We supply spraying equipment to fruit growers and hire firms. Growers with low, narrow orchards want the operator out of the drift, so we need a remote-controlled sprayer vehicle that carries its mist into the trees on a stream of air.

1. It carries 300 L of spray.
2. It sprays left, right and overhead, at least 15 L/min in all at 25 bar, over a swath of 6 m. Each side can be shut off by radio.
3. To pass between rows and under branches it is at most 2.3 m long, 1.25 m wide and 1.2 m high, with 130 mm of ground clearance.
4. It weighs at most 420 kg empty, for the growers' trailers.
5. Full, it drives at 4 km/h on the level and climbs 12° on firm ground. It stands on that slope without power, full or empty, facing either way.
6. It turns round within a circle of 7.5 m.
7. It works whole days. Farms keep diesel, but there is no charging point in the orchard.
8. The radio works at 100 m. A stop button on the vehicle ends travel, air and spray. Guards follow ISO 13857.
9. It takes the spray nozzles that our dealers stock, which have a G1/4 male nipple, 13 mm long, with an O-ring on a smooth neck behind the thread.
10. It lives outdoors in rain, mud and spray chemicals.
11. Dealers repair it with hand tools, and wearing parts can be bought on the open market.
12. We expect to sell 200 a year. This is a middle-priced product: cost matters, but not at the expense of a season's work.

The designer's answer:

## What 300 L does to a small vehicle

My specification aims at 330 kg empty. Adding up the groups gives nearer 380 kg, so I size everything for 380 + 300 = 680 kg.

- **Climb:** 680 × 9.81 × (sin 12° + 0.05 cos 12°) = 1,713 N. On a tyre radius of 238 mm that is 408 N·m at the wheels.
- **Air and spray:** the pump gives 30 L/min at 25 bar, which is 1.25 kW, or 1.6 kW at its shaft. I estimate 2.5 kW for the fan.
- **Bumps:** 2.5 times the static load.

## Four choices that set the layout

| Choice | Taken | Alternative | Why it loses |
|---|---|---|---|
| Energy | 5.7 kW diesel for fan, pump and generator | Batteries only | Six hours at 4.1 kW is 25 kWh: about 100 batteries of 240 Wh and 6.2 kg |
| Tank | Over the rear axle | Over the front axle | Even with the engine moved aft, some 440 kg on the steered wheels asks 0.7 × 440 × 9.81 × 0.154 m = 465 N·m to steer, against 254 |
| Steering | Front wheels on kingpins | Fixed wheels, skid steering | Dragging 226 kg of front load sideways asks about 460 N·m per rear wheel; each gives 220, or 360 at peak |
| Rear drive | A motor for each wheel | One motor and a differential | Neither axle swings; with one wheel off the ground, a differential loses both drive and brake |

From the nose aft come engine, belts, pump, fan, air slot and tank. The tank's middle lies 65 mm behind the rear axle, so the spray puts 300 × 1225 / 1160 = 317 kg on that axle. With an estimated 137 kg of machine, each rear tyre carries 227 kg of its 250.

## Driving and steering

Each rear wheel has a 48 V, 1.5 kW motor, a 50:1 gearbox and a spring-applied brake. Together they give 440 N·m against the 408 needed. At 55 rpm the vehicle does 4.9 km/h. The 28 mm half shaft sees 84 MPa of shear at the 360 N·m peak. With a full tank, bumps and a side force also bend it at its wheel bearing: (2.5 × 2,227 × 50 + 0.5 × 2,227 × 238) / 2,155 = 252 MPa. Its steel isn't named yet, so the axle's maker has to confirm it for both together.

A 2,500 N self-locking actuator pushes the right steering arm, and a tie rod turns the left wheel. With about 240 kg in front, as when the tank is empty, turning both wheels at a standstill asks 0.7 × 240 × 9.81 × 0.154 = 254 N·m. The lever of 0.154 m follows from the kingpin's offset of 140 mm and a tyre 180 mm wide. The actuator gives 390 N·m straight ahead. At full lock to the left its lever shrinks to 139 mm, which gives 348, while the tie rod's changing ratio raises the need to about 275. An actuator of 2,000 N would give 279 there, which leaves almost no margin. The grip of 0.7 is assumed, so steering at a standstill has to be tested.

The front beam is a 50 × 4 tube. With 1,180 N at each wheel, 285 mm outside the rail, it sees 55 MPa. The stub axle, in S355, has bearing seats of 25 mm. Their shoulder sees 1,180 × 47 / 1,534 = 36 MPa, or 90 on bumps. A side force of half the wheel's load, at the tyre's radius, adds 0.5 × 1,180 × 238 / 1,534 = 92 MPa, which makes 182. On seats of 20 mm both together would reach the yield of 355. Where the 30 mm stub leaves the knuckle block, they come to (2.5 × 1,180 × 120 + 0.5 × 1,180 × 238) / 2,651 = 187 MPa. The fillet weld there has yet to be sized for that load.

## Sharing 21 N·m between three machines

Two A-section belts drive the fan shaft at 2600 × 112 / 132 = 2,206 rpm through an electromagnetic clutch. Two more drive the pump at 754 rpm, and one drives the generator. At the crank, fan and pump ask (11 + 6.8) × 112 / 132 = 15.1 N·m, and the generator at full output 6.5, at 85% efficiency. That is past the engine's 21 N·m even before belt losses. The control board therefore halves the generator's output while the clutch is in, which brings the total to about 19 with belt losses. The clutch carries 18 of its 40 N·m.

Engine, pump and generator stand in slots, so the belts can be tensioned.

## Turning the air outward

A 520 mm axial rotor runs in a 530 mm shroud. Seven vanes take out its swirl, and a cone turns the air through a 95 mm slot, open at both sides and the top. A curved plate closes the bottom.

Two stainless manifolds follow the slot, with five nozzles each. A 1.0 mm tip at 25 bar passes 0.6 × 0.785 mm² × 70.7 m/s = 2 L/min, so ten pass 20. The pump's other 10 L/min stir the tank. A solenoid valve serves each side.

## Frame and making at 200 a year

Two rails of 40 × 40 × 2.5 tube run nearly the whole length. The tank's rear support bears about 800 N on each side, 400 mm behind the axle: 800 × 400 / 4,200 mm³ = 76 MPa, and 190 on bumps, against 235.

At this volume I avoid press tools. Sheet is laser-cut and folded. The tank needs a mould, rims and cone need spinning mandrels, and the foam pieces a steel-rule die.

| Pieces | Material | Process | What it asks of the shape |
|---|---|---|---|
| Rails, posts, cross tubes | S235 tube | Saw, drill, weld | Square cuts; vents in closed tubes |
| Deck plates, pedestal, forks | S235, 5 to 10 mm | Laser, some folded | Kingpin holes reamed after welding |
| Hood, lids, door, belt guard | DC01, 1.5 mm | Laser, brake, powder | Straight creases, reliefs at corners |
| Rims, cone | DC01 | Spinning | Round, open profiles |
| Knuckle blocks, stub axles | S355 | Saw, turn, weld | Bush seats reamed in one pass |
| Hubs, fan shaft, two pulleys | C45 | Turning | Standard bearing seats, keys and grooves |
| Manifolds, sockets, plugs | Stainless 304 | Bending, turning, TIG | Spigots that locate the joints |
| Tank | HDPE, 6 mm | Rotational moulding | Draft, large radii, moulded recesses |

I buy engine, axle, actuator, pump, fan rotor, clutch, bearings, tyres, valves, nozzles and all electrics but the control board.

## Current, hoses and stopping

Four 12 V, 20 Ah batteries feed the drives through an 80 A fuse and 16 mm² cable. Climbing at 4 km/h takes 1,713 × 1.11 / 0.75 = 2.5 kW, or 53 A. The generator covers up to 1.5 kW, or half of that while spraying, and the pack gives the rest. A shunt lets the regulator hold the charge to 5 A.

Suction hose is 19 mm inside. Pressure hose is rated at 60 bar and has crimped ends.

The stop button, or either open lid, cuts the feed to contactor, fuel solenoid, clutch and spray valves. The brakes then close.

## Building and reaching it

The frame is welded and coated. Axles, steering and wheels follow, then generator and batteries from below. The complete air outlet bolts to the rails, and the fan shaft, built on its pedestal, slides into it. Pump, engine, belts, control box, tank and hood come last.

Lids and door reach the daily points. Fan rotor and bearings can be replaced only with the engine out; that is the price of the short layout.

## Check against the brief

| Need | Verdict |
|---|---|
| 300 L | To be tested; I estimate 309 L |
| 15 L/min at 25 bar | Met by calculation: 20 |
| Sides shut separately | Met: one valve per side |
| 6 m swath | To be tested |
| Size | Met: 2.04 × 1.13 × 1.04 m, of 2.3 × 1.25 × 1.2 |
| Clearance | Not shown under load: 150 mm under the gear cases on unloaded tyres. As 130 is asked, a full tank may flatten them by 20 mm at most, which has to be measured |
| 420 kg empty | To be weighed; 330 specified, about 380 expected |
| 4 km/h on the level | Met: 4.9 |
| 12° climb, full | **Missed** by the tyres: 408 of 440 N·m is enough, with 720 at peak should the machine come out heavier, but with the centre of gravity at an estimated 0.6 m each rear tyre bears (454 × cos 12° + 680 × sin 12° × 0.6 / 1.16) / 2 = 259 kg of its 250. Taken aslant, the same slope can put 222 + √(37² + 91²) = 320 kg on the lower one, if the rear axle bears all of the sideways tilt. The rear wheels need tyres of that rating; which tyre offers it, and whether its size and pressure suit these rims and wheel arches, has to be worked out |
| Standing on 12° | **Missed** empty and nose-down: only the rear wheels brake, and I estimate 8 to 12° depending on grip. Full, about 14 to 20°; each brake must hold 3.3 N·m at its motor. The front wheels need spring-applied brakes too, as four braked wheels ask a grip of only tan 12° = 0.21. Their torque, their room between knuckle and hub, and their leads have to be worked out; for their weight the steering actuator has 73 N·m in hand at full lock |
| 7.5 m circle | Met by geometry: at most 6.4 m, depending on how the front tyres slip |
| Whole days | To be tested; it needs no charging point |
| Radio at 100 m | To be tested: the set is rated at 200 m, but its aerial hangs under a steel box |
| Stop button | Met, but the fan has no brake and coasts, and so does the engine with its flywheel. Their belts then still turn under an opened lid: the lids need screws whose first turn cuts the feed and which then take longer to undo than both take to stop, which has to be timed |
| ISO 13857 | Fan guards met: gaps of 7.5 mm about 24 mm from the rotor, where 20 is asked, and of 17 mm about 150 mm from it, where 120 is; whole machine to be probed |
| G1/4 nozzles | Thread and length met: the 13 mm nipple ends 1.5 mm before the socket's thread does. The socket's 17.1 mm sealing bore assumes an O-ring of 13 × 2.5, so the dealers' nozzles have to be measured before it is released |
| Weather and chemicals | To be tested |
| Hand tools | **Missed** in one place: the engine of about 70 kg must be lifted out to reach the fan. It needs a lifting eye above its centre of gravity, which I estimate to lie under the fuel tank, so where the eye can be fixed has to be worked out. May the engine's removal take a hand hoist? Kingpin bushes and hub bearings are pressed in, which hand tools can't do, so dealers get hubs and knuckles as spare units with these fitted |
| Open-market wearing parts | Met: belts, bearings, bushes, rod ends, tyres and seals are bought |
| Cost | Not costed; the unit cost at 200 a year has to be worked out before release |
| A season's work | Not shown: my sums stop at yield, so the life of belts, bearings and welds, first those at stub axles and axle pads, has to be worked out |

The rear tyres have 10% in hand on level ground. A full tank slightly overloads both on a 12° climb, and can overload the lower one on a cross slope.

## Rolling away, overloaded tyres and coasting belts

The model that follows doesn't yet have the front brakes, the stronger rear tyres, the lid screws or the lifting eye. The first three hold up its release; the lifting eye must be ready by the first repair.

design.py (build123d, millimetres) builds the pieces and their assembly, and ends with product, the parts list, where each made piece names the folder of its shop programs. Its other words: bodies: what moves as one, the first standing still; joins: how the copies of a body hold; joints: a tree, each at 0 in the pose drawn; stops: copies that meet at the end of a range; loops: pins that close a linkage; couples: gears, screws, belts and cables; followers: pushed along until they touch; rolls: how it runs on the floor; cables: drawn only; order: each copy with the way it comes from, and how far; show: about six seconds of the product at work; along: threaded on before the wire is fixed; carries: the load of its use; yearly: how many are made in a year; spec: the ratings, loads, sizes and flows of such a product; drives: what moves each axis; tools: tool points with their payload. Part 1 of 5:

FILE: design.py
"""Remote-controlled orchard air-blast sprayer, 300 L. x runs rearward from the nose, -y is its left side."""
import math

from build123d import *


SIDES = (-1, 1)  # left, right
UP, DOWN, FORE, AFT, LEFT, RIGHT = (0, 0, 1), (0, 0, -1), (-1, 0, 0), (1, 0, 0), (0, -1, 0), (0, 1, 0)
CLEAR = {3: 3.4, 4: 4.5, 6: 6.6, 8: 9, 10: 11, 12: 12.2}  # holes for screws
WIDE = {4: 5.5, 6: 8, 8: 10, 10: 12}  # the same across bends and welds
PITCH = {3: 0.5, 4: 0.7, 6: 1, 8: 1.25, 10: 1.5, 12: 1.75, 16: 2}
G14, G14_PITCH, G12, G34, G34_PITCH = 13.16, 1.337, 20.96, 26.44, 1.814  # ISO 228 pipe threads; G1/2 has the pitch of G3/4

# Rod ends M12, ISO 12240-4
ROD_END_D = 12  # bore in the ball (H7)
ROD_END_TH = 12  # thread
ROD_END_PITCH = 1.75  # thread pitch
ROD_END_B = 16  # ball width
ROD_END_C = 12  # eye width
ROD_END_HEAD = 32  # eye diameter
ROD_END_BALL = 22.23  # ball diameter
ROD_END_H = 54  # ball's centre to the end of the stud
ROD_END_TL = 33  # thread length

# Pillow blocks UCP205
PILLOW_H = 36.5  # shaft height
PILLOW_L = 140  # length of the foot
PILLOW_A = 38  # width of the foot
PILLOW_E = 105  # bolt spacing
PILLOW_HOLE = 13  # bolt slot width
PILLOW_SLOT = 18  # bolt slot length
PILLOW_G = 15  # foot thickness at the bolts
PILLOW_TOP = 71  # height in all
PILLOW_BODY = 27  # width of the housing round the bearing
PILLOW_BORE = 25  # shaft diameter
PILLOW_SEAT = 52  # ball seat of the insert
PILLOW_B = 34.1  # inner ring's length
PILLOW_SHORT = 14.3  # inner ring from the middle to its short end
PILLOW_BO = 17  # insert's outer ring width
PILLOW_RIM = 33.7  # inner ring's outside
PILLOW_GRUB = 6  # two grub screws, 120 degrees apart
PILLOW_END = 5  # grub screws from the long end

# Standoffs M3 x 10
STANDOFF_M = 3  # both threads, major diameter
STANDOFF_PITCH = 0.5  # thread pitch
STANDOFF_L = 10  # length of the hexagon, the height that it gives
STANDOFF_STUD = 6  # stud length
STANDOFF_AF = 5.5  # width across flats
STANDOFF_DEPTH = 6  # female thread depth

# Wheels: 19x7-8 tyres on 8 x 5.5 inch rims, 4 x M10 on 110
TYRE_R, LUGS, BEAD_GRIP = 238, 16, 2.1
FRONT_X, WHEELBASE, HALF_TRACK = 350, 1160, 465
REAR_X = FRONT_X + WHEELBASE
CARCASS = [(119, 75), (150, 90, 70), (215, 80, 45), (228, 0, 100)]  # radius, half width, corner radius
TREAD = [(160, 80), (178, 92), (227, 88, 42), (238.9, 0, 100)]
TYRE_ROOM = [(95, 54), (150, 83, 55), (209, 73, 38), (221, 0, 90)]
CROWN_LUG = [(-9, -2), (3, -7), (27, 8), (45, 29), (50, 52), (21, 58), (18, 41), (10, 39), (4, 18)]
SHOULDER_LUG = [(-15, 67), (17, 63), (22, 96), (9, 96), (7, 76), (-3, 77), (-1, 96), (-13, 96)]
RIM_T, RIM_SEAT_R, RIM_HALF, RIM_WELL_R, RIM_FLANGE, RIM_BORE = 2.5, 101.5, 70, 86, 14, 56
RIM_SEAT_W, RIM_TAPER, RIM_LIP_R = 13, math.tan(math.radians(5)), RIM_SEAT_R + RIM_FLANGE
RIM_LINE = [(RIM_BORE / 2, RIM_T / 2), (RIM_WELL_R, RIM_T / 2), (RIM_WELL_R, 33),  # AT contour: well, safety hump, tapered seat, flange with turned lip
            (RIM_SEAT_R + 0.2, 48), (RIM_SEAT_R - RIM_T / 2 - RIM_SEAT_W * RIM_TAPER, RIM_HALF - RIM_SEAT_W), (RIM_SEAT_R - RIM_T / 2, RIM_HALF + RIM_T / 2),
            (RIM_LIP_R - 3.5, RIM_HALF + RIM_T / 2), (RIM_LIP_R - RIM_T / 2, RIM_HALF + 9)]
RIM_BEND, VALVE_Z, VALVE_HOLE, WHEEL_PCD = 5, 22, 11.5, 110

# Frame of square tube
TUBE, TUBE_WALL, TUBE_R, POST, POST_WALL, POST_R, POST_H, VENT = 40, 2.5, 4, 30, 2, 3, 60, 4
RAIL_Y, RAIL_Z, RAIL_X0, RAIL_L, BUMPER_L = 180, 313, -4, 1890, 566
RAIL_LOW, RAIL_TOP = RAIL_Z - TUBE / 2, RAIL_Z + TUBE / 2
DECK_Z = RAIL_TOP + POST_H + TUBE / 2
DECK_TOP = DECK_Z + TUBE / 2
CROSS_XS, CROSS_L = (285, 655, 1262, 1860), 2 * RAIL_Y - TUBE
BEARER_XS = (130, 285)  # cross tubes under the engine plate, beside the engine's feet
POST_XS = (28, 430, 800, 1295, REAR_X, 1860)
FRONT_DECK_X0, FRONT_DECK_L = 6, 820
TANK_BEAM_XS, TANK_BEAM_L = (1250, 1910), 740
REAR_DECK_L = TANK_BEAM_XS[1] - TANK_BEAM_XS[0] - TUBE
PLATE_T, FLOOR_T, FLOOR_W = 6, 2, 570
BED_Z = DECK_TOP + PLATE_T
PAD_L, PAD_W, PAD_T, U_BOLT_Y, U_BOLT_X, SADDLE_Y = 90, 110, 8, 38, 30, 26
PAD_Z = RAIL_LOW - PAD_T
CRUSH_D, CRUSH_WALL = 14, 2  # sleeves where bolts go through a tube

# Front beam and steering
AXLE_D, AXLE_WALL, KINGPIN_Y, KINGPIN_D, KINGPIN_AF = 50, 4, 325, 18, 30
BLOCK, BLOCK_H, BUSH_D, BUSH_L, BUSH_FLANGE = 40, 70, 24, 18, 3
FORK_T, FORK_W, FORK_REACH, FORK_BEND = 10, 60, 40, 12
FORK_IN = BLOCK_H / 2 + BUSH_FLANGE + 0.3
FORK_OUT = FORK_IN + FORK_T
STOP_BLOCK = (24, 11, 6)  # laid flat, it keeps a kingpin's head from turning; on edge, it locates the starter battery
BEAM_L = 2 * (KINGPIN_Y - FORK_REACH - FORK_T)
ARM_L, ARM_OUT, ARM_T, ARM_Z = 155, 20, 12, 211
SPACER_H, SPACER_D, LINK_START = 8, 18, 36
LINK_X, LINK_Y = FRONT_X - ARM_L, KINGPIN_Y + ARM_OUT
LINK_DROP = ARM_T / 2 + SPACER_H + ROD_END_B / 2
TIE_Z, ACTUATOR_Z = ARM_Z - LINK_DROP, ARM_Z + LINK_DROP
TIE_D, TIE_THREAD, TIE_L = 16, 24, 2 * (LINK_Y - LINK_START)
ANCHOR_X, ANCHOR_Y, ANCHOR_D, ANCHOR_TUBE_L = 152, -233, 20, 58
ANCHOR_H = RAIL_TOP + 5 - ACTUATOR_Z - ROD_END_B / 2
ACTUATOR_L, STEER_STROKE = math.hypot(LINK_X - ANCHOR_X, LINK_Y - ANCHOR_Y), 75
ACTUATOR_LEAN = 75  # of its motor from upright, so that it can rock on its rod ends under the rail
HUB_L, HUB_D, HUB_FLANGE_D, HUB_FLANGE_T, HUB_Y = 70, 55.8, 135, 10, 418
HUB_FACE = HALF_TRACK - RIM_T - HUB_Y
BEARING_BORE, BEARING_D, BEARING_W, BEARING_RING = 25, 47, 12, 32  # 6005-2RS
STUB_D, STUB_SEAT = 30, HUB_Y - KINGPIN_Y - BLOCK / 2
MOTOR_AT, GEAR_CASE_Y, MOTOR_L = (150, 52), 30, 138  # the left wheel's motor lies behind the axle, the right wheel's ahead of it

# Hood
SKIN, SKIN_BEND, HOOD_L, VISOR = 1.5, 2, 1030, 60
HOOD_Y, NOSE_Z, HOOD_Z, SKIRT_Z = 415, 432, 992, 305
CREASES = [(HOOD_Y, 740), (338, 900), (228, HOOD_Z)]
ARCH = [(60, NOSE_Z), (130, 480), (207, 529), (295, 562), (395, 574), (485, 560), (570, 517)]
SKIRT = [ARCH[-1], (615, 453), (685, 385), (785, 336), (895, 315), (HOOD_L, 321)]
LAMP_Y, LAMP_Z, LAMP_SIZE, LAMP_HOLE, LAMP_SCREW = 168, 840, (114, 60), (86, 50), 101  # half axes
MOUTH_Z, MOUTH = 608, (275, 130)
WHISKER_Y, WHISKER_L, WHISKER_W, WHISKER_SAG, WHISKER_Z, WHISKER_PITCH = 250, 170, 15, 21, 710, 67
NOSE_SCREWS = [(0, 972)] + [(s * y, z) for s in SIDES for y, z in ((176, 972), (266, 934), (360, 808), (395, 673), (395, 519))]
HOOD_SCREWS = [(0, 497), (0, 612), (1, 18), (1, 160), (2, 22), (2, 122)]  # facet, way up it
TOP_SCREW_Y = 200  # two more go through the top into the rear hoop
HOOP_T, HOOP_W, HOOP_BEND, HOOP_FOOT_Y, HOOP_BOLT_Y, RING_W = 6, 25, 8, 365, 385, 32
HOOP_XS = (SKIN + HOOP_T + HOOP_W / 2, 1012)
HOOP_ZS = (DECK_TOP + TUBE, RAIL_TOP + TUBE)
OUTRIGGER_L, OUTRIGGER_SHIFT = 820, (TUBE - HOOP_W) / 2
LID_Y, LID_XS, SEAM = 192, ((22, 355), (470, 935)), 1
LID_FITTINGS = ((55, 315), (518, 885))  # a hinge and a latch at each
FILL_WINDOW_X, FILL_WINDOW = 132, (112, 320)
DOOR_X0, DOOR_X1, DOOR_Z0, DOOR_Z1, DOOR_LATCH_Z, DOOR_HINGE_ZS = 793, 990, 490, 716, 618, (547, 663)
HINGE_L, HINGE_LEAF, HINGE_KNUCKLE, HINGE_HOLE_X, HINGE_HOLE_YS = 64, 22, 6, 15, (-23, 0, 23)
LATCH_BACK, LATCH_REACH, LATCH_PIVOT_Z, BAIL_PIVOT, LATCH_HOLES = 14, 25, 8.4, (-7, 0, 6), (-13, -36)
HOOK_Z = 3.2  # the bail slopes down to the hook; its springs, drawn as fitted, pull the panel onto its ledge
CATCH_HOLES, RIVET_HOLE = ((15, -7.5), (15, 7.5)), 4.2
LEDGE_L, LEDGE_W = 200, 24
HINGE_Z = HINGE_KNUCKLE / 2 + 0.1
LID_OPEN, LID_STAY_R, LID_STAY_W, LID_STAY_T, LID_STAY_IN, LID_STAY_TAB = 110, 70, 14, 3, 12, 32
GUARD_SWITCH_XS, GUARD_SWITCH_Y, GUARD_SWITCH_D, GUARD_SWITCH_DROP = (338, 487), -110, 12, 24
CONTROLS = {"stop": (45, 98, 10), "gauge": (398, 92, 52), "light": (455, 92, 8), "key": (515, 92, 20),
            "spare": (720, 100, 12), "clip": (823, 37, 6)}  # x, way up the left shoulder, stem
EXHAUST_X, EXHAUST_Z, EXHAUST_Y, EXHAUST_D, EXHAUST_HOLE, EXHAUST_UP = 172, 860, 320, 36, 56, 133
SILENCER_Y, SILENCER_Z, SILENCER_D, SILENCER_L = 492, 888, 150, 140
TRANSMITTER_AT, TRANSMITTER_TURN, TRANSMITTER = (480, -45), -47, (165, 62, 48)

# Belt drive, section A
BELT_DATUM_W, BELT_H, BELT_TOP, GROOVE_DEPTH = 11, 8, 3.3, 12
ENGINE_PULLEY, CLUTCH_PULLEY, DRIVE_PULLEY, PUMP_PULLEY, GENERATOR_PULLEY = 112, 132, 80, 234, 80
FAN_CENTRES, PUMP_CENTRES, GENERATOR_CENTRES = 178, 204, 264  # belts A 710, A 900, A 800
FAN_Z, CRANK_H, PUMP_Z, GENERATOR_H = 685, 165, 565, 75
CRANK_Z, GENERATOR_Z = BED_Z + CRANK_H, DECK_TOP - GENERATOR_H
CRANK_Y = -math.sqrt(FAN_CENTRES ** 2 - (FAN_Z - CRANK_Z) ** 2)
PUMP_Y = math.sqrt(PUMP_CENTRES ** 2 - (FAN_Z - PUMP_Z) ** 2)
GENERATOR_Y = CRANK_Y + math.sqrt(GENERATOR_CENTRES ** 2 - (CRANK_Z - GENERATOR_Z) ** 2)
GENERATOR_BELT_X, FAN_BELT_XS, PUMP_BELT_XS = 430, (445, 460), (797, 812)
FLYWHEEL_X, ENGINE_PULLEY_L, PULLEY_WEB, PULLEY_CUP, PULLEY_PILOT, PULLEY_PCD = 405, 66, 10, 85, 30, 54
DRIVE_PULLEY_X, DRIVE_PULLEY_L, DRIVE_HUB_D, DRIVE_HUB_L = 768, 54, 48, 19
ENGINE_FEET = [(x, y) for x in (95, 320) for y in (-77, 218)]  # from the crank
PUMP_X, PUMP_FEET = 655, [(x, y) for x in (-85, 85) for y in (-35, 75)]
PUMP_HEAD_Y, HEAD_SCREWS = 171, [(s * 22, t * 22) for s in SIDES for t in SIDES]
GENERATOR_X, GENERATOR_FEET = 560, [(x, y) for x in (-30, 30) for y in (-18, 38)]
SLOT_PLAY = 40  # half to slip a belt off, half to take up its stretch
JACK_Y, JACK_Z, JACK_LUG, JACK_L = 102, 10, (30, 22, 10), 70  # two screws push the engine along its slots and hold it square
SHIELD_T, SHIELD_XS, SHIELD_Y, SHIELD_ZS = 4, (325, 480), -350, (46, 200)
APRON_X0, APRON_LINE = 345, [(SHIELD_Y + SHIELD_T, SHIELD_ZS[0] + 1), (-295, SHIELD_ZS[0] + 1), (-235, 1), (-208, 1)]
GUARD_X1, GUARD_Z0, GUARD_Z1, GUARD_LIP, GUARD_TAB = 872, 545, 820, 14, 36
GUARD_FRONT_ZS, GUARD_REAR_ZS, GUARD_SCREW_X, GUARD_SCREW_Y = (570, 620), (620, 735), 861, -325
GUARD_SLOT, GUARD_SLOT_PITCH, GUARD_SLOTS_AT = (95, 11), 18, (670, 682)  # ISO 13857: 100 from what turns
PEDESTAL_X, PEDESTAL_L, PEDESTAL_W, PEDESTAL_T, PEDESTAL_FOOT, PEDESTAL_BEND = 630, 260, 150, 5, 36, 6
PEDESTAL_FEET = [(s * (PEDESTAL_L / 2 + 22), y) for s in SIDES for y in (-58, 0, 58)]
WEB_T, WEB_Y, WEB_WINDOW = 3, 24, 120  # a web welded into the pedestal keeps it from swaying fore and aft
PILLOW_XS = (-92, 92)
PEDESTAL_STRIP, SMALL_TIE_XS, OUTPUT_D = 25, (-30, 30), 4.5  # the clutch's lead is tied to the strip left of the top's window, away from the belts
PEDESTAL_H, CLUTCH_TAB = FAN_Z - PILLOW_H - BED_Z, 87
SHAFT_X, SHAFT_L, SHAFT_D, SHAFT_END_D, SHAFT_END_L, SHAFT_THREAD = 435, 495, 25, 20, 58, 18
KEY_L, KEYS = 32, [(30, SHAFT_END_D), (352, SHAFT_D), (465, SHAFT_END_D)]
KEY_SIZES = {20: (6, 6, 3.5, 2.8), 25: (8, 7, 4, 3.3)}  # DIN 6885: width, height, depth in shaft, in hub

# Fan and air outlet
ROTOR_R, BLADES, SHROUD_R, SHROUD_X, DUCT_T = 260, 8, 265, 856, 2
FLANGE_T, FLANGE_R, GUARD_R, GUARD_ANGLES, GUARD_RESTS = 6, 291, 280, (-25, 25), (-55, 55)
INLET_RINGS, INLET_WIRE = range(21, SHROUD_R, 10), 2.5  # ISO 13857: gaps under 8, over 20 from the blades
OUTLET_RINGS, OUTLET_WIRE, OUTLET_SPOKE = range(98, SHROUD_R, 20), 3, 4  # ISO 13857: gaps under 20, over 120 from the blades
SLOT_X, SLOT_W, OUTLET_Y, OUTLET_Z0, OUTLET_Z1, OUTLET_R = 1087, 95, 417, 352, 1017, 280
SHROUD_L = SLOT_X - DUCT_T - SHROUD_X
CONE_H, CONE_TOP_R, CONE_R, CONE_BEND, VANES, VANE_L, VANE_END, BLANK_ANGLE = 85, 85, 215, 10, 7, 105, 8, 100
CORNER_HOLES = [(s * 398, 366) for s in SIDES]
FOOT_T, FOOT_W, FOOT_L, FOOT_H, FOOT_BOLT = 4, 36, 42, 60, 28
FOOT_XS = ((SLOT_X - DUCT_T, -1), (SLOT_X + SLOT_W + DUCT_T, 1))
STAY_D, STAY_THREAD, STAYS = 14, 15, [(s * y, z) for s in SIDES for y, z in ((403, 448), (150, 1003))]
MANIFOLD_X, MANIFOLD_D, MANIFOLD_WALL, MANIFOLD_INSET, MANIFOLD_Z0, MANIFOLD_TAIL, INLET_Z = 1058, 20, 2, 32, 366, 45, 475
MANIFOLD_Y, MANIFOLD_R, ARC_Z = OUTLET_Y - MANIFOLD_INSET, OUTLET_R - MANIFOLD_INSET, OUTLET_Z1 - OUTLET_R
SOCKET_D, SOCKET_L, SPIGOT_D, SOCKET_TAP = 25, SLOT_X - DUCT_T - MANIFOLD_X - MANIFOLD_D / 2, 10, 12.5
O_RING, SEAL_BORE, SEAL_DEPTH = (13, 2.5), 17.1, 5  # it seals radially, between the nipple's neck and the socket's bored mouth
SEAL_W, NOZZLE_HOLE, NIPPLE_L = 3.5, 20, 13
TIP_D = 1  # ten tips pass 20 L/min at 25 bar; the pump's other 10 L/min stir the tank
NOZZLES, NOZZLE_Z0, NOZZLE_PITCH, NOZZLE_ARM, COCK_Z, HEAD_Z = 5, 396, 168, 85, 30, 29
BRACKET_T, BRACKET_X0, BRACKET_Y, BRACKET_Z0, BRACKET_Z1 = 6, SHROUD_X - FLANGE_T, -304, 585, 747
STRAINER_AT, STRAINER_HOLES, STRAINER_INLET, STRAINER_OUT = (830, 555), ((56, 42), (74, 42)), 54, 44
VALVES_AT, VALVE_HOLES, VALVES_OUT = (975, 665), ((-80, 36), (0, -32), (55, 0)), 32
VALVE_INLET, VALVE_RETURN, VALVE_HALF = -125, -55, 17
HOSE_ENDS = {16: (G14, 19, 42), 20: (G12, 27, 50)}  # hose's outside: thread, flats, length

# Tank
TANK_X, TANK_L, TANK_Y, TANK_TOP, TANK_PARTING, TANK_SHOULDER, TANK_EDGE, TANK_WALL = 1195, 760, 410, 1020, 698, 290, 30, 6
TANK_Z, TANK_DRAFT = DECK_TOP + FLOOR_T, 5
RECESS_X, RECESS_Z, RECESS_R, RECESS_Y = 275, 314, 262, 320
FILLER_X, WELL_D, WELL_DEPTH, FILLER_D, FILLER_PCD, FILLER_SCREWS, FILLER_RIM = 375, 370, 28, 262, 310, 6, 324
LID_THREAD, LID_PITCH, BREATHER_D = 250, 4, 6
DIMPLE_D, DIMPLE_DEPTH = 140, 5
TANK_SEAM = (0.4, 15)  # height and flank angle of the mould's parting line
RIB_YS, RIB_W, RIB_DEPTH = (-150, 0, 150), 44, 22  # grooves that stiffen the front wall
SUMP_X0, SUMP_X1, SUMP_W, SUMP_DEPTH = 110, 660, 160, 35
SUMP_Z = TANK_Z - SUMP_DEPTH
POCKET_D, POCKET_H, POCKET_DOME = 14, 25, 6.5  # blind moulded pockets for the inserts
INSERT_D, INSERT_H, INSERT_HOLE, INSERTS = 16, 18, 13, [(x, s * 235) for x in (100, 640) for s in SIDES]
PORTS = [(365, 0, SUMP_Z), (200, -245, TANK_Z), (600, 0, SUMP_Z)]  # suction, return, drain
PORT_HOLE, LEVEL_HOLE, BULKHEAD_L, BACK_NUT_H = 27, 13.5, 18, 7
GASKET_T, FILLER_GASKET_T, GASKET_SET = 3, 4, 2.4  # solid rubber and sponge when free, and both squeezed
LEVEL_Y, LEVEL_ZS = -175, (480, 945)

# Batteries and control box
BATTERY, BATTERY_X, TRAY_L, TRAY_W, TRAY_Z, TRAY_T, TRAY_BOLT_X = (181, 77, 170), 810, 250, 322, 210, 3, 90
BATTERY_PITCH, POLE_AT, POLE_D, POLE_H = BATTERY[1], (70, -12), 12, 5
FEED_D, LUG_Z, BOOT_L, LINK_REACH = 8, 7, 20, 46  # 16 mm2 cable; its lugs lie flat on the terminals, so that the links pass under the shroud
SHUNT, SHUNT_LEAD_Z = (36, 22, 22), 15
STRAP_YS = (-BATTERY_PITCH, BATTERY_PITCH)
STARTER_BATTERY_AT, STARTER_STRAP_X = (507, 195), 523
STRAP_W, STRAP_BOLT_X, MAT_T, MAT_SQUEEZE = 25, 111, 6, 2
BOX_X, BOX_Y, BOX_L, BOX_W, BOX_H, BOX_LIP, BOX_SCREW_X, BOX_SCREW_DROP = 660, -197, 350, 200, 105, 27, 120, 15
FOAM_T, FOAM_W, FOAM_SQUEEZE = 8, 12, 2.8
BOX_TOP = BOX_H + FOAM_T - FOAM_SQUEEZE + SKIN
BOX_BOLTS = [(s * 155, y) for s in SIDES for y in (-28, 78)]
AERIAL_AT, AERIAL_D = (-98, -72), 6.35  # SMA bulkhead
PLUG_L, GLANDS, GLAND_DS = 46, [(x, -72) for x in range(-65, 150, 42)], (20, 25, 25, 25, 25, 20)
ISOLATOR_X, ISOLATOR_Z, ISOLATOR_D = -138, 50, 22  # in the box's outer wall, where a hand reaches it through the wheel arch
CONTROLLER_X, CONTROLLER_Y, CONTROLLER, CARRIER_W, CARRIER_T = 1135, 30, (120, 216, 55), 60, 5
CONTROLLER_HOLES = [(s * 20, t * (CONTROLLER[1] / 2 + 9)) for s in SIDES for t in SIDES]
MOTOR_PLUG_YS, SUPPLY_PLUG_YS, CONTROLLER_PLUG_Z = (-92, 50), (86, 66, 46), 40
PANEL_L, PANEL_W, PANEL_Y, PANEL_T, PANEL_LIFT = 334, 146, 19, 4, 8
PANEL_Z = BED_Z + SKIN + PANEL_LIFT + PANEL_T
MODULES = {"Converter": (-108, 52, 62, 50, 45), "Steering driver": (-35, 52, 60, 50, 35), "Contactor": (-62, -22, 56, 44, 55),
           "Minus bar": (5, -25, 64, 24, 25), "Gauge fuse": (66, -25, 44, 20, 25), "Radio receiver": (120, -25, 50, 36, 18)}  # x, y, l, w, h
BOARD_AT, BOARD_L, BOARD_W, BOARD_T = (80, 48), 120, 80, 1.6
BOARD_HOLES = [(s * 55, t * 35) for s in SIDES for t in SIDES]
OUTPUTS = ("contactor", "starter", "fuel", "clutch", "left valve", "right valve")
BOARD_PLUGS = {**{name: (15 * k - 39, -30) for k, name in enumerate(OUTPUTS)},
               "supply": (52, 20), "drive": (-29, 32), "charge": (-43, 32), "steering": (-11, 32), "radio": (8, 32), "hood": (52, -10)}


# ---------------------------------------------------------------- features that many pieces use

def at(point, z=UP, x=None):
    """A place whose z axis, and x axis if given, point so."""
    return Location(Plane(origin=point, z_dir=z, x_dir=x))


def across(x, y=0, z=0):
    """A place across the vehicle: its x is the vehicle's y, its y is up, its z points aft."""
    return at((x, y, z), AFT, RIGHT)


def way(place, direction=UP):
    return tuple((place * Pos(*direction)).position - place.position)


def polar(radius, angle):
    return radius * math.cos(math.radians(angle)), radius * math.sin(math.radians(angle))


def bolt_circle(diameter, count, start=0):
    return [polar(diameter / 2, start + 360 * k / count) for k in range(count)]


def rod(a, b, d, mode=Mode.ADD):
    run = Vector(b) - Vector(a)
    add(Solid.make_cylinder(d / 2, run.length, Plane(origin=a, z_dir=run)), mode=mode)


def disc(d, z0, z1, spots=((0, 0),), mode=Mode.ADD):
    add([Solid.make_cylinder(d / 2, z1 - z0, Plane((x, y, z0))) for x, y in spots], mode=mode)


def bore(d, z0, z1, spots=((0, 0),)):
    disc(d, z0, z1, spots, Mode.SUBTRACT)


def pierce(places, d, reach=8):
    add([place * Solid.make_cylinder(d / 2, 2 * reach, Plane((0, 0, -reach))) for place in places], mode=Mode.SUBTRACT)


def block(x0, x1, y0, y1, z0, z1, r=0, along=None, mode=Mode.ADD):
    """A box, with all its edges or those along one axis rounded."""
    box = Solid.make_box(x1 - x0, y1 - y0, z1 - z0, Plane((x0, y0, z0)))
    add(box.fillet(r, box.edges().filter_by(along) if along else box.edges()) if r else box, mode=mode)


def hexagon(flats, z0, z1, mode=Mode.ADD):
    corners = [(*polar(flats / math.sqrt(3), 60 * k), z0) for k in range(6)]
    add(Solid.extrude(Face(Wire.make_polygon(corners)), (0, 0, z1 - z0)), mode=mode)


def outline(corners):
    """A face on XY through corners (x, y) or (x, y, radius)."""
    ends, edges = [], []
    for before, corner, after in zip([corners[-1], *corners], corners, [*corners[1:], corners[0]]):
        p = Vector(corner[:2])
        if len(corner) == 2:
            ends.append((p, p))
            continue
        u, v = (Vector(before[:2]) - p).normalized(), (Vector(after[:2]) - p).normalized()
        half = math.acos(u.dot(v)) / 2
        leg = corner[2] / math.tan(half)
        ends.append((p + u * leg, p + v * leg))
        edges.append(Edge.make_three_point_arc(p + u * leg, p + (u + v).normalized() * corner[2] * (1 / math.sin(half) - 1), p + v * leg))
    edges += [Edge.make_line(a[1], b[0]) for a, b in zip(ends, [*ends[1:], ends[0]]) if (a[1] - b[0]).length > 1e-6]
    face = Face(Wire.combine(edges)[0])
    return face if face.normal_at().Z > 0 else -face


def beside(line, gap):
    """The polyline that runs gap to the left of line."""
    points = [Vector(p) for p in line]
    normals = [Vector(a.Y - b.Y, b.X - a.X).normalized() for a, b in zip(points, points[1:])]
    return [tuple(p + (m + n) * (gap / (1 + m.dot(n))))[:2] for p, m, n in zip(points, [normals[0], *normals], [*normals, normals[-1]])]


def folded(line, t, r):
    """The section of sheet t thick that is bent along this centre line with the inside radius r."""
    lefts = [(Vector(b) - Vector(a)).cross(Vector(c) - Vector(b)).Z > 0 for a, b, c in zip(line, line[1:], line[2:])]
    corners = []
    for side in (1, -1):
        first, *bends, last = beside(line, side * t / 2)
        corners += [first, *((*p, r if left == (side > 0) else r + t) for p, left in zip(bends, lefts)), last][::side]
    return outline(corners)


def turned(profile, mode=Mode.ADD):
    """Revolves corners (radius, z) about z."""
    revolve(Plane.XZ * outline(profile), Axis.Z, mode=mode)


def tapped(places, d, depth):
    """Blind tapped holes that go in against each place's z, drilled three pitches deeper."""
    core, deep = round(d - PITCH[d], 1) / 2, depth + 3 * PITCH[d]
    section = Plane.XZ * outline([(0, 0), (d / 2, 0), (d / 2, -depth), (core, -depth), (core, -deep), (0, -deep - 0.6 * core)])
    add([place * Solid.revolve(section, 360, Axis.Z) for place in places], mode=Mode.SUBTRACT)


def stud_end(d, z0, z1):
    """Corners of a threaded end from its shoulder at z0: relief, thread and chamfer."""
    root, p = d / 2 - 0.75 * PITCH[d], PITCH[d]
    return [(root, z0), (root, z0 + 3), (d / 2, z0 + 3), (d / 2, z1 - p), (d / 2 - p, z1), (0, z1)]


def groove_half(pitch_d, depth):
    """Half the width of a section A groove at that depth. ISO 4183: 34 degrees up to a datum diameter of 118, 38 above."""
    return BELT_DATUM_W / 2 + (BELT_TOP - depth) * math.tan(math.radians(17 if pitch_d <= 118 else 19))


def grooves(pitch_d, zs):
    """Corners of section A grooves, with z rising."""
    top, wide, low = pitch_d / 2 + BELT_TOP, groove_half(pitch_d, 0), groove_half(pitch_d, GROOVE_DEPTH)
    return [p for z in zs for p in ((top, z - wide), (top - GROOVE_DEPTH, z - low), (top - GROOVE_DEPTH, z + low), (top, z + wide))]


def keyway(d, z0, z1):
    width, _, _, depth = KEY_SIZES[d]
    block(0, d / 2 + depth, -width / 2, width / 2, z0, z1, mode=Mode.SUBTRACT)


def make_ring(outer, inner, height):
    with BuildPart() as ring:
        disc(outer, 0, height)
        bore(inner, 0, height)
    return ring.part


# ---------------------------------------------------------------- standard fasteners

FLATS = {4: 7, 6: 10, 8: 13, 10: 16, 12: 18, 16: 24}
FLANGES = {4: (7, 10, 0.8, 0, 4.6), 6: (10, 14.2, 1.1, 6.6, 6), 8: (13, 18, 1.2, 8.1, 8), 10: (15, 22, 1.5, 9.2, 10)}  # flats, flange, edge, head, nut


def shank(d, length):
    turned([(0, 0), (d / 2, 0), (d / 2, 0.6 - length), (d / 2 - 0.6, -length), (0, -length)])


def make_hex_bolt(d, length):
    with BuildPart() as bolt:
        hexagon(FLATS[d], 0, {6: 4, 8: 5.3, 10: 6.4, 12: 7.5}[d])
        shank(d, length)
    return bolt.part


def make_flange_bolt(d, length):
    flats, flange, edge, head, _ = FLANGES[d]
    with BuildPart() as bolt:
        hexagon(flats, 0, head)
        disc(flange, 0, edge)
        shank(d, length)
    return bolt.part


def make_cap_screw(d, length):
    head, key = {3: (5.5, 2.5), 4: (7, 3), 6: (10, 5), 8: (13, 6)}[d]
    with BuildPart() as screw:
        disc(head, 0, d)
        hexagon(key, 0.45 * d, d, Mode.SUBTRACT)
        shank(d, length)
    return screw.part


def make_pan_screw(d, length):
    with BuildPart() as screw:
        turned([(0, 0), (4, 0), (4, 1.4), (2.5, 3.1), (0, 3.1)])
        block(-2, 2, -0.5, 0.5, 1.3, 4, mode=Mode.SUBTRACT)
        block(-0.5, 0.5, -2, 2, 1.3, 4, mode=Mode.SUBTRACT)
        shank(d, length)
    return screw.part


def make_thumb_screw(d, length):
    """Its shoulder passes through the lid and seats on the box."""
    with BuildPart() as screw:
        disc(2 * d, -LID_PLAY - SKIN, 0)
        turned([(0, 0), (2 * d, 0, 0.5), (2 * d, 3.5, 0.5), (0, 3.5)])
        block(-2 * d, 2 * d, -0.5, 0.5, 2, 4, mode=Mode.SUBTRACT)
        shank(d, length)
    return screw.part


def make_set_screw(d, length):
    with BuildPart() as screw:
        shank(d, length)
        hexagon(d / 2, -3.5, 0, Mode.SUBTRACT)
    return screw.part


def make_flange_nut(d):
    flats, flange, edge, _, height = FLANGES[d]
    with BuildPart() as nut:
        hexagon(flats, 0, height)
        disc(flange, 0, edge)
        bore(d, 0, height)
    return nut.part


def make_lock_nut(d):
    metal, height = {12: (10.8, 14.4), 16: (14.8, 19.6)}[d]
    with BuildPart() as nut:
        hexagon(FLATS[d], 0, metal)
        turned([(0, metal), (0.47 * FLATS[d], metal), (0.4 * FLATS[d], height), (0, height)])
        bore(d, 0, height)
    return nut.part


def make_thin_nut(d, flats=None, height=None):
    with BuildPart() as nut:
        hexagon(flats or FLATS[d], 0, height or d / 2)
        bore(d, 0, d)
    return nut.part


def make_washer(d):
    return make_ring(*{6: (18, 6.4, 1.6), 8: (30, 8.4, 1.5), 12: (24, 13, 2.5), 16: (30, 17, 3)}[d])


def make_rivet(d, grip):
    with BuildPart() as rivet:
        head = [(0.875 * d, 0), (0.7 * d, 0.35 * d), (0.35 * d, 0.55 * d), (0, 0.6 * d)]
        turned([*head[::-1], (d / 2, 0), (d / 2, -grip), *((r, -grip - z) for r, z in head)])
    return rivet.part


def make_key(d):
    width, height, _, _ = KEY_SIZES[d]
    with BuildPart() as key:
        with BuildSketch():
            SlotOverall(KEY_L, width)
        extrude(amount=height)
    return key.part


# ---------------------------------------------------------------- wheels

def both_walls(half):
    """Corners of a tyre's whole section, from those between one bead and the crown."""
    return [*half, *((r, -z, *radius) for r, z, *radius in half[-2::-1])]


def make_tyre():
    bead = [(RIM_SEAT_R - BEAD_GRIP, RIM_HALF - 5), (RIM_SEAT_R + 4, RIM_HALF), (RIM_LIP_R - 2, RIM_HALF)]
    with BuildPart() as tyre:
        # the two rows of lugs stand half a pitch apart
        lugs = [Rot(0, 0, turn + (k + side / 4) * 360 / LUGS) * (Plane.YZ.offset(150) * outline([(t, side * z) for t, z in shape]))
                for k in range(LUGS) for side in SIDES for shape, turn in ((CROWN_LUG, 5), (SHOULDER_LUG, 15))]
        extrude(lugs, 100)
        turned(both_walls(TREAD), Mode.INTERSECT)
        turned(both_walls([*bead, *CARCASS]))
        turned(both_walls(TYRE_ROOM), Mode.SUBTRACT)
    return tyre.part


def make_inner_rim():
    with BuildPart() as rim:
        revolve(Plane.XZ * folded(RIM_LINE, RIM_T, RIM_BEND), Axis.Z)
        bore(CLEAR[10], 0, RIM_T, bolt_circle(WHEEL_PCD, 4, 45))
    return rim.part


def make_outer_rim():
    with BuildPart() as rim:
        add(make_inner_rim())
        pierce([at((RIM_WELL_R, 0, VALVE_Z), AFT)], VALVE_HOLE)  # TR412 valve
    return rim.part


def make_tyre_valve():
    with BuildPart() as valve:
        turned([(1.5, -6), (7.5, -6), (7.5, -1.3), (5.9, -1.3), (5.9, 1.6), (7, 1.8), (4, 12), (4, 22), (1.5, 22)])
    return valve.part


# ---------------------------------------------------------------- hood

def hood_line(z0, inset):
    """The hood's section from its right edge over the top to its left, inset from the outer face."""
    right = [(HOOD_Y, z0), *CREASES]
    return beside([*right, *((-y, z) for y, z in right[::-1])], inset)


def on_hood(side, facet, x, up):
    """A place on the hood's outer face, z outward. Facets: 0 side, 1 lower shoulder, 2 upper shoulder."""
    (y0, z0), (y1, z1) = [(HOOD_Y, 0), *CREASES][facet:facet + 2]
    run = Vector(y1 - y0, z1 - z0).normalized()
    return at((x, side * (y0 + run.X * up), z0 + run.Y * up), (0, side * run.Y, -run.X), AFT)


CONTROL_AT = {name: on_hood(-1, 2, x, up) for name, (x, up, _) in CONTROLS.items()}
LATCH_AT = [at((x, LATCH_BACK - LID_Y, HOOD_Z), UP, LEFT) for xs in LID_FITTINGS for x in xs]
LATCH_AT += [at((DOOR_X0 + LATCH_BACK, -HOOD_Y, DOOR_LATCH_Z), LEFT, FORE)]
CATCH_AT = [place * Pos(LATCH_REACH, 0, 0) for place in LATCH_AT]
LID_HINGE_AT = [at((x, LID_Y + SEAM / 2, HOOD_Z), UP, RIGHT) for xs in LID_FITTINGS for x in xs]
DOOR_HINGE_AT = [at((DOOR_X1 + SEAM / 2, -HOOD_Y, z), LEFT, AFT) for z in DOOR_HINGE_ZS]
HINGE_SCREW_AT = [place * Pos(HINGE_HOLE_X, y, 0) for place in DOOR_HINGE_AT for y in HINGE_HOLE_YS]
CATCH_RIVET_AT = [place * Pos(x, y, 0) for place in CATCH_AT for x, y in CATCH_HOLES]
HOOD_SCREW_AT = [on_hood(s, facet, x, up) for x in HOOP_XS for s in SIDES for facet, up in HOOD_SCREWS]
TOP_SCREW_AT = [Pos(HOOP_XS[1], s * TOP_SCREW_Y, HOOD_Z) for s in SIDES]


def make_hood():
    with BuildPart() as hood:
        extrude(Plane.YZ.offset(-VISOR) * folded(hood_line(SKIRT_Z, SKIN / 2), SKIN, SKIN_BEND), VISOR + HOOD_L)
        # only top and upper shoulders run on as the visor, whose ends are round
        block(-VISOR, 0, -HOOD_Y, HOOD_Y, 0, CREASES[1][1] + 1, mode=Mode.SUBTRACT)
        for side in SIDES:
            corner = [(0, -10), (0, 8), (-VISOR + 6, 14, 50), (-VISOR, 110), (-VISOR - 5, 110), (-VISOR - 5, -10)]
            extrude(on_hood(side, 2, 0, 0) * outline([(x, -side * u, *r) for x, u, *r in corner]), 6, both=True, mode=Mode.SUBTRACT)
        with BuildSketch(Plane.XZ):  # wheel arches and skirts
            with BuildLine():
                Spline(*ARCH)
                Spline(*SKIRT)
                Polyline(SKIRT[-1], (HOOD_L, 0), (0, 0), (0, NOSE_Z), ARCH[0])
            make_face()
        extrude(amount=HOOD_Y + 1, both=True, mode=Mode.SUBTRACT)
        for x0, x1 in LID_XS:
            block(x0 - SEAM, x1 + SEAM, -LID_Y - SEAM, LID_Y + SEAM, HOOD_Z - 5, HOOD_Z + 5, 3, Axis.Z, Mode.SUBTRACT)
        block(DOOR_X0 - SEAM, DOOR_X1 + SEAM, -HOOD_Y - 5, -HOOD_Y + 5, DOOR_Z0 - SEAM, DOOR_Z1 + SEAM, 3, Axis.Y, Mode.SUBTRACT)
        pierce(HOOD_SCREW_AT + TOP_SCREW_AT, 7.5)
        pierce(HINGE_SCREW_AT, WIDE[4])
        pierce(CATCH_RIVET_AT, RIVET_HOLE)
        pierce([on_hood(1, 1, EXHAUST_X, EXHAUST_UP)], EXHAUST_HOLE)
        for name, place in CONTROL_AT.items():
            pierce([place], CONTROLS[name][2] + 0.5)
    return hood.part


def make_nose():
    with BuildPart() as nose:
        with BuildSketch() as whisker:
            with BuildLine():
                top = ThreePointArc((-WHISKER_L / 2, 0), (0, -WHISKER_SAG), (WHISKER_L / 2, 0))
                low = ThreePointArc((-WHISKER_L / 2, -WHISKER_W), (0, -WHISKER_SAG - WHISKER_W), (WHISKER_L / 2, -WHISKER_W))
                Line(top @ 0, low @ 0)
                Line(top @ 1, low @ 1)
            make_face()
        with BuildSketch() as face:
            add(outline(hood_line(NOSE_Z, SKIN + SEAM)))
            with Locations([(s * WHISKER_Y, WHISKER_Z - k * WHISKER_PITCH) for s in SIDES for k in range(3)]):
                add(whisker.sketch, mode=Mode.SUBTRACT)
            with Locations((0, MOUTH_Z)):
                SlotOverall(*MOUTH, mode=Mode.SUBTRACT)
            with Locations([(s * LAMP_Y, LAMP_Z) for s in SIDES]):
                Ellipse(*LAMP_HOLE, mode=Mode.SUBTRACT)
        extrude(face.sketch, SKIN)
        bore(CLEAR[4], 0, SKIN, [(s * LAMP_Y + t * LAMP_SCREW, LAMP_Z) for s in SIDES for t in SIDES])
        bore(7, 0, SKIN, NOSE_SCREWS)
    return nose.part


def make_nose_ring():
    with BuildPart() as ring:
        first, *corners, last = hood_line(HOOP_ZS[0] + 12, SKIN + 0.5)
        extrude(outline([first, *((*p, 10) for p in corners), last, *hood_line(HOOP_ZS[0] + 12, RING_W)[::-1]]), HOOP_T)
        bore(6, 0, HOOP_T, NOSE_SCREWS)
    return ring.part


def hoop_line(k):
    foot = HOOP_ZS[k] + HOOP_T / 2
    return [(HOOP_FOOT_Y, foot), *hood_line(foot, SKIN + HOOP_T / 2), (-HOOP_FOOT_Y, foot)]


def hoop_taps(k):
    """Thread and place of each tapped hole of the front (0) or rear (1) hoop."""
    taps = [(6, on_hood(s, facet, 0, up)) for s in SIDES for facet, up in HOOD_SCREWS]
    taps += [(d, Pos(-HOOP_XS[1], 0, 0) * place) for d, places in ((4, HINGE_SCREW_AT), (6, TOP_SCREW_AT)) for place in places if k]
    return [(d, place * Pos(0, 0, -SKIN)) for d, place in taps]


def hoop(k):
    with BuildPart() as bar:
        extrude(Plane.YZ * folded(hoop_line(k), HOOP_T, HOOP_BEND), HOOP_W / 2, both=True)
        for d, place in hoop_taps(k):
            pierce([place], d)
        pierce([Pos(0, s * HOOP_BOLT_Y, HOOP_ZS[k]) for s in SIDES], WIDE[8])
    return bar.part


def make_front_hoop():
    return hoop(0)


def make_rear_hoop():
    return hoop(1)


def lid(k):
    x0, x1 = LID_XS[k]
    with BuildPart() as panel:
        block(0, x1 - x0, -LID_Y, LID_Y, 0, SKIN, 2, Axis.Z)
        bore(RIVET_HOLE, 0, SKIN, [(x - x0, LATCH_BACK - LID_Y - u) for x in LID_FITTINGS[k] for u in LATCH_HOLES])
    return panel.part


def make_front_lid():
    with BuildPart() as panel:
        add(lid(0))
        with BuildSketch():  # fuel and cooling water are filled through this window
            with Locations((FILL_WINDOW_X - LID_XS[0][0], 0)):
                RectangleRounded(*FILL_WINDOW, 20)
        extrude(amount=SKIN, mode=Mode.SUBTRACT)
    return panel.part


def make_rear_lid():
    return lid(1)


def make_door():
    with BuildPart() as door:
        block(0, DOOR_X1 - DOOR_X0, 0, DOOR_Z1 - DOOR_Z0, 0, SKIN, 2, Axis.Z)
        bore(RIVET_HOLE, 0, SKIN, [(LATCH_BACK - u, DOOR_LATCH_Z - DOOR_Z0) for u in LATCH_HOLES])
    return door.part


def make_ledge():
    with BuildPart() as ledge:
        block(-LEDGE_L / 2, LEDGE_L / 2, -LEDGE_W / 2, LEDGE_W / 2, 0, SKIN, 2, Axis.Z)
    return ledge.part


def make_lid_stay():
    """A quadrant about the hinge pin, z, as it stands with the lid open: its tab then bears under the hood."""
    r, w, t, under = LID_STAY_R, LID_STAY_W, LID_STAY_T, HINGE_Z + SKIN
    with BuildPart() as stay:
        with BuildSketch():
            Circle(r + w / 2)
            Circle(r - w / 2, mode=Mode.SUBTRACT)
            split(bisect_by=Plane((0, 0, 0), z_dir=RIGHT))
            split(bisect_by=Plane((*polar(under, LID_OPEN - 90), 0), z_dir=(*polar(1, LID_OPEN - 90), 0)))
        extrude(amount=t)
        tab = folded([(0, t / 2), (-under - t / 2, t / 2), (-under - t / 2, -LID_STAY_TAB)], t, t)
        extrude(Plane.YZ.offset(r) * tab, w / 2, both=True)
    return stay.part


def make_switch_bracket():
    """A hat under the strip between the lids; each brim carries a switch."""
    t, reach = SKIN / 2, (GUARD_SWITCH_XS[1] - GUARD_SWITCH_XS[0]) / 2
    half = [(reach + 14, -GUARD_SWITCH_DROP - t), (reach - 24, -GUARD_SWITCH_DROP - t), (reach - 24, -t)]
    with BuildPart() as bracket:
        extrude(Plane.XZ * folded([*half, *((-x, z) for x, z in half[::-1])], SKIN, SKIN_BEND), 18, both=True)
        pierce([Pos(s * reach, 0, -GUARD_SWITCH_DROP) for s in SIDES], GUARD_SWITCH_D + 0.5)
    return bracket.part


def make_lid_switch():
    with BuildPart() as switch:
        block(-9, 9, -25, 25, -26, -SKIN, 2, Axis.Z)
        disc(GUARD_SWITCH_D, -SKIN, 16)
        bore(8, 0, 16)
    return switch.part


def make_lid_switch_plunger():
    with BuildPart() as plunger:
        turned([(0, 2), (4, 2), (4, GUARD_SWITCH_DROP, 3), (0, GUARD_SWITCH_DROP)])
    return plunger.part


def hinge_leaf(side, knuckles, holes=()):
    """One leaf of a five-knuckle butt hinge whose pin lies along y."""
    r, step = HINGE_KNUCKLE / 2, HINGE_L / 5
    with BuildPart() as leaf:
        block(*sorted((side * (r + 0.5), side * HINGE_LEAF)), -HINGE_L / 2, HINGE_L / 2, 0, SKIN)
        for k in knuckles:
            y0, y1 = (k - 2.5) * step + 0.1, (k - 1.5) * step - 0.1
            rod((0, y0, HINGE_Z), (0, y1, HINGE_Z), HINGE_KNUCKLE)
            block(*sorted((side * 0.5, side * (r + 1))), y0, y1, 0, SKIN)
        pin = (0, -HINGE_L / 2, HINGE_Z), (0, HINGE_L / 2, HINGE_Z)
        if side > 0:
            rod(*pin, 3)
        else:
            rod(*pin, 3.1, Mode.SUBTRACT)
        for y in holes:
            bore(CLEAR[4], 0, SKIN, [(HINGE_HOLE_X, y)])
    return leaf.part


def make_lid_hinge():
    return hinge_leaf(1, (0, 2, 4))


def make_door_hinge():
    return hinge_leaf(1, (0, 2, 4), HINGE_HOLE_YS)


def make_hinge_flap():
    return hinge_leaf(-1, (1, 3))


def make_latch_base():
    with BuildPart() as base:
        extrude(Plane.XZ * outline([(-4, 0), (4, 0), (4, LATCH_PIVOT_Z + 4, 3.9), (-4, LATCH_PIVOT_Z + 4, 3.9)]), 7.1, both=True)
        block(-6, 6, -5.9, 5.9, SKIN, 20, mode=Mode.SUBTRACT)
        block(-42, 0, -7.1, 7.1, 0, SKIN)
        rod((0, -9, LATCH_PIVOT_Z), (0, 9, LATCH_PIVOT_Z), 3)
        bore(RIVET_HOLE, 0, SKIN, [(x, 0) for x in LATCH_HOLES])
    return base.part


def make_latch_lever():
    x, _, z = BAIL_PIVOT
    with BuildPart() as lever:
        extrude(Plane.XZ * outline([(5, 3, 5), (5, 15, 5), (-40, 15), (-47, 17.4), (-47, 16.2), (-36, 12), (-11, 3)]), 8.5, both=True)
        block(-50, 6, -7.3, 7.3, 0, 13.8, mode=Mode.SUBTRACT)
        block(-6, 6, -7.3, 7.3, 0, 16, mode=Mode.SUBTRACT)
        pierce([at((0, 0, LATCH_PIVOT_Z), RIGHT), at((x, 0, z), RIGHT)], 3.1, 10)
    return lever.part


def make_latch_bail():
    root, tip = Vector(BAIL_PIVOT), Vector(LATCH_REACH + 1.5, 0, HOOK_Z)
    with BuildPart() as bail:
        with BuildLine():
            FilletPolyline([p + (0, y, 0) for p, y in ((root, -6), (root, -12), (tip, -12), (tip, 12), (root, 12), (root, 6))], radius=2.5)
        with BuildSketch(Plane(root + (0, -6, 0), z_dir=LEFT)):
            Circle(1.5)
        sweep()
        for side in SIDES:  # a coil spring on each leg
            rod(*(root + (tip - root) * f + (0, side * 12, 0) for f in (0.12, 0.75)), 6)
    return bail.part

def make_catch():
    lip = HOOK_Z + 1.8
    with BuildPart() as catch:
        block(-1.5, 20, -12.5, 12.5, 0, SKIN, 2, Axis.Z)
        extrude(Plane.XZ * outline([(-1.5, 0), (0, 0), (0, lip), (2.5, lip), (2.5, lip + SKIN), (-1.5, lip + SKIN, 2)]), 6, both=True)
        bore(RIVET_HOLE, 0, SKIN, CATCH_HOLES)
    return catch.part


def make_lamp_bezel():
    with BuildPart() as bezel:
        for z, less in ((0, 0), (14, 1), (19, 5)):
            with BuildSketch(Plane.XY.offset(z)):
                Ellipse(LAMP_SIZE[0] - less, LAMP_SIZE[1] - less)
        loft(ruled=True)
        with BuildSketch():
            Ellipse(LAMP_HOLE[0] - 2, LAMP_HOLE[1] - 2)
        extrude(amount=20, mode=Mode.SUBTRACT)
        bore(CLEAR[4], 0, 20, [(s * LAMP_SCREW, 0) for s in SIDES])
    return bezel.part


def make_lamp_reflector():
    with BuildPart() as reflector:
        for z, less in ((-35, 14), (0, 2), (12, 2)):
            with BuildSketch(Plane.XY.offset(z)):
                Ellipse(LAMP_HOLE[0] - less, LAMP_HOLE[1] - less)
        loft(ruled=True)
        with Locations([(x, y, 2) for x, y in ((-56, 0), (56, 0), (-20, -21), (-20, 21), (20, -21), (20, 21))]):
            Cone(5, 19.5, 20, mode=Mode.SUBTRACT)  # a cup for each LED
    return reflector.part


def make_lamp_lens():
    with BuildPart() as lens:
        for z, less in ((16, 2), (19, 2), (22, 12)):
            with BuildSketch(Plane.XY.offset(z)):
                Ellipse(LAMP_HOLE[0] - less, LAMP_HOLE[1] - less)
        loft(ruled=True)
    return lens.part


def make_pull_switch(name):
    """The body sits behind the sheet, and its threaded stem stands through it."""
    stem = CONTROLS[name][2]
    with BuildPart() as switch:
        block(-8, 8, -11, 11, -36, -SKIN, 2, Axis.Z)
        disc(stem, -SKIN, 9)
        bore(5, -10, 9)
    return switch.part


def make_pull_knob(d, height):
    with BuildPart() as knob:
        turned([(0, -10), (2.5, -10), (2.5, 13), (0.17 * d, 13), (0.2 * d, height - 9), (d / 2, height - 6, 1.5), (d / 2, height, 2), (0, height)])
    return knob.part


def make_gauge():
    with BuildPart() as gauge:
        turned([(0, -42), (26, -42), (26, 0), (31, 0), (31, 7, 4), (25, 7), (22.5, 3), (23.5, 3), (23.5, 2), (0, 2)])
        disc(4, -50, -42, [(0, s * 10) for s in SIDES])  # terminals
    return gauge.part


def make_gauge_dial():
    with BuildPart() as dial:
        disc(47, 2, 3)
        with Locations((0, 0, 3)), PolarLocations(18, 9, 30, 135):
            Box(5, 0.8, 0.6, mode=Mode.SUBTRACT)
        block(-0.6, 0.6, -6, 15, 3, 3.8)
    return dial.part


def make_key_switch():
    with BuildPart() as switch:
        turned([(0, -38), (10, -38), (10, 0), (14, 0), (14, 9), (11, 13), (0, 13)])
        extrude(Plane.XZ * outline([(-4, 13), (4, 13), (4, 18), (12, 21, 3), (12, 40, 7), (-12, 40, 7), (-12, 21, 3), (-4, 18)]), 1.1, both=True)
        with Locations(at((0, -10, 31), AFT)):  # key ring and spare key
            Torus(11, 0.8)
        spare = [(-16, 32, 3), (-30, 33, 4), (-38, 22), (-60, 6), (-57, 2), (-33, 16), (-20, 17, 4)]
        extrude(Plane.YZ * outline(spare), 1, both=True)
    return switch.part


def make_cable_clip():
    with BuildPart() as clip:
        block(-7, 7, -8, 20, 0, SKIN)
        rod((-7, 20, 7.2), (7, 20, 7.2), 14)
        rod((-7, 20, 7.2), (7, 20, 7.2), 10, Mode.SUBTRACT)
        bore(CLEAR[6], 0, SKIN)
    return clip.part


def make_silencer():
    r, half, drop, reach = SILENCER_D / 2, SILENCER_L / 2, EXHAUST_Z - SILENCER_Z, EXHAUST_Y - SILENCER_Y
    with BuildPart() as silencer:
        for wall, mode in ((0, Mode.ADD), (1.5, Mode.SUBTRACT)):
            turned([(0, wall - half), (r - wall, wall - half, 32 - wall), (r - wall, half - wall, 32 - wall), (0, half - wall)], mode)
            if not wall:
                disc(SILENCER_D + 6, -2, 2)  # rolled seam
            with BuildLine():
                FilletPolyline((-24, -6, 5 - half), (-24, -6, -half - 76), (60, -16, -half - 96), radius=42)
            with BuildSketch(Plane((-24, -6, 5 - half))):
                Circle(23 - wall)
            sweep(mode=mode)
            rod((reach - 18, drop, 0), (-30, drop, 0), EXHAUST_D - 4 * wall, mode)
    return silencer.part


def make_silencer_lock_ring():
    with BuildPart() as ring:
        add(make_ring(46, EXHAUST_D, 8))
        with PolarLocations(23, 4):
            Box(4, 5, 16, mode=Mode.SUBTRACT)
    return ring.part


def make_transmitter_back():
    length, width, height = TRANSMITTER
    with BuildPart() as back:
        block(-length / 2, length / 2, -width / 2, width / 2, 0, height / 2, 10, Axis.Z)
        rod((-length / 2, 8, 14), (-length / 2 - 48, 8, 14), 14)  # aerial
    return back.part


def make_transmitter_face():
    length, width, height = TRANSMITTER
    with BuildPart() as face:
        block(-length / 2, length / 2, -width / 2, width / 2, height / 2, height - 2, 10, Axis.Z)
        fillet(face.edges().group_by(Axis.Z)[-1], 4)
        with Locations((0, 0, height - 2)), GridLocations(24, 26, 6, 2):
            Cylinder(7, 4)
    return face.part


def make_transmitter_cover():
    length, width, height = TRANSMITTER
    with BuildPart() as cover:
        for wall, mode in ((2, Mode.ADD), (0, Mode.SUBTRACT)):
            block(-length / 2 - wall, length / 2 + wall, -width / 2 - wall, width / 2 + wall, 0, height + wall, 3 + wall, Axis.Z, mode)
        pierce([at((-length / 2, 8, 14), FORE)], 15)
        pierce([at((length / 2, 8, 6), AFT)], 7)
    return cover.part


# ---------------------------------------------------------------- tank

def tank_body(inset):
    """The tank's outside, or the room inside it."""
    y, low, top = TANK_Y - inset, TANK_Z + inset, TANK_TOP - inset
    right = [(y - TANK_DRAFT, low, TANK_EDGE + 2 - inset), (y, TANK_PARTING, 600 - inset), (y - TANK_DRAFT, top, TANK_SHOULDER - inset)]
    with BuildPart() as body:
        extrude(Plane.YZ.offset(inset) * outline([*right, *((-a, b, r) for a, b, r in right[::-1])]), TANK_L - 2 * inset)
        fillet(body.faces().sort_by(Axis.X)[0].edges() + body.faces().sort_by(Axis.X)[-1].edges(), TANK_EDGE - inset)
        recess = [(0, -inset), (RECESS_R + inset, -inset, 20 + inset), (RECESS_R + inset, 120), (0, 120)]
        well = [(0, -inset), (WELL_D / 2 - 15 + 0.6 * inset, -inset, 8 + inset), (WELL_D / 2 + 15 + 1.2 * inset, 2 * WELL_DEPTH), (0, 2 * WELL_DEPTH)]
        dimple = [(0, -DIMPLE_DEPTH), (DIMPLE_D / 2 - 12 + 0.2 * inset, -DIMPLE_DEPTH), (DIMPLE_D / 2 + 12 + 0.2 * inset, DIMPLE_DEPTH), (0, DIMPLE_DEPTH)]
        hollows = [(at((RECESS_X, s * RECESS_Y, RECESS_Z), (0, s, 0), DOWN), recess) for s in SIDES]
        hollows += [(Pos(FILLER_X, 0, TANK_TOP - WELL_DEPTH), well), (at((TANK_L - inset, 0, TANK_PARTING), AFT), dimple)]
        for place, profile in hollows:
            skin = body.part.shell()
            add(place * Solid.revolve(Plane.XZ * outline(profile), 360, Axis.Z), mode=Mode.SUBTRACT)
            fillet([e for e in body.edges(Select.NEW) if skin.distance_to(e @ 0.5) < 0.01], 10 - inset)
        mouth, floor = beside([(-20, -RIB_W / 2 - 12), (RIB_DEPTH, 6 - RIB_W / 2), (RIB_DEPTH, 0)], -inset)[:2]
        flank = [mouth, (*floor, 10 + inset)]
        for y in RIB_YS:
            skin = body.part.shell()
            extrude(Pos(0, y) * outline([*flank, *((a, -b, *r) for a, b, *r in flank[::-1])]), TANK_TOP + 10, mode=Mode.SUBTRACT)
            fillet([e for e in body.edges(Select.NEW) if skin.distance_to(e @ 0.5) < 0.01], 10 - inset)
        skin = body.part.shell()
        block(SUMP_X0 + inset, SUMP_X1 - inset, inset - SUMP_W / 2, SUMP_W / 2 - inset, SUMP_Z + inset, TANK_Z + 50, 22 - inset)
        fillet([e for e in body.edges(Select.NEW) if skin.distance_to(e @ 0.5) < 0.01], 6 + inset)
        r, h = POCKET_D / 2 + inset, POCKET_H + inset
        cap = [(0, 0), (r + 0.8 + inset, 0), (r, 0.8 + inset), (r, h, POCKET_DOME + inset), (0, h)]
        for x, y in INSERTS:  # the melt covers each pocket's pin, so the wall stays closed
            add(Pos(x, y, TANK_Z) * Solid.revolve(Plane.XZ * outline(cap), 360, Axis.Z), mode=Mode.SUBTRACT)
        if not inset:
            proud, slope = TANK_SEAM
            side, front, rear = TANK_Y + proud, RIB_YS[-1] + RIB_W, DIMPLE_D / 2 + 6
            seam = [(-proud, front), (-proud, side, TANK_EDGE + proud), (TANK_L + proud, side, TANK_EDGE + proud), (TANK_L + proud, rear)]
            for s in SIDES:
                extrude(Plane.XY.offset(TANK_PARTING) * outline([(x, s * y, *r) for x, y, *r in seam]), 3, both=True, taper=slope)
    return body.part


def make_tank():
    well = TANK_TOP - WELL_DEPTH
    with BuildPart() as tank:
        add(tank_body(0))
        add(tank_body(TANK_WALL), mode=Mode.SUBTRACT)
        pierce([Pos(FILLER_X, 0, well)], FILLER_D)
        pierce([Pos(FILLER_X + x, y, well) for x, y in bolt_circle(FILLER_PCD, FILLER_SCREWS)], WIDE[4])
        pierce([Pos(port) for port in PORTS], PORT_HOLE)
        pierce([at((TANK_L, LEVEL_Y, z), AFT) for z in LEVEL_ZS], LEVEL_HOLE)
    return tank.part
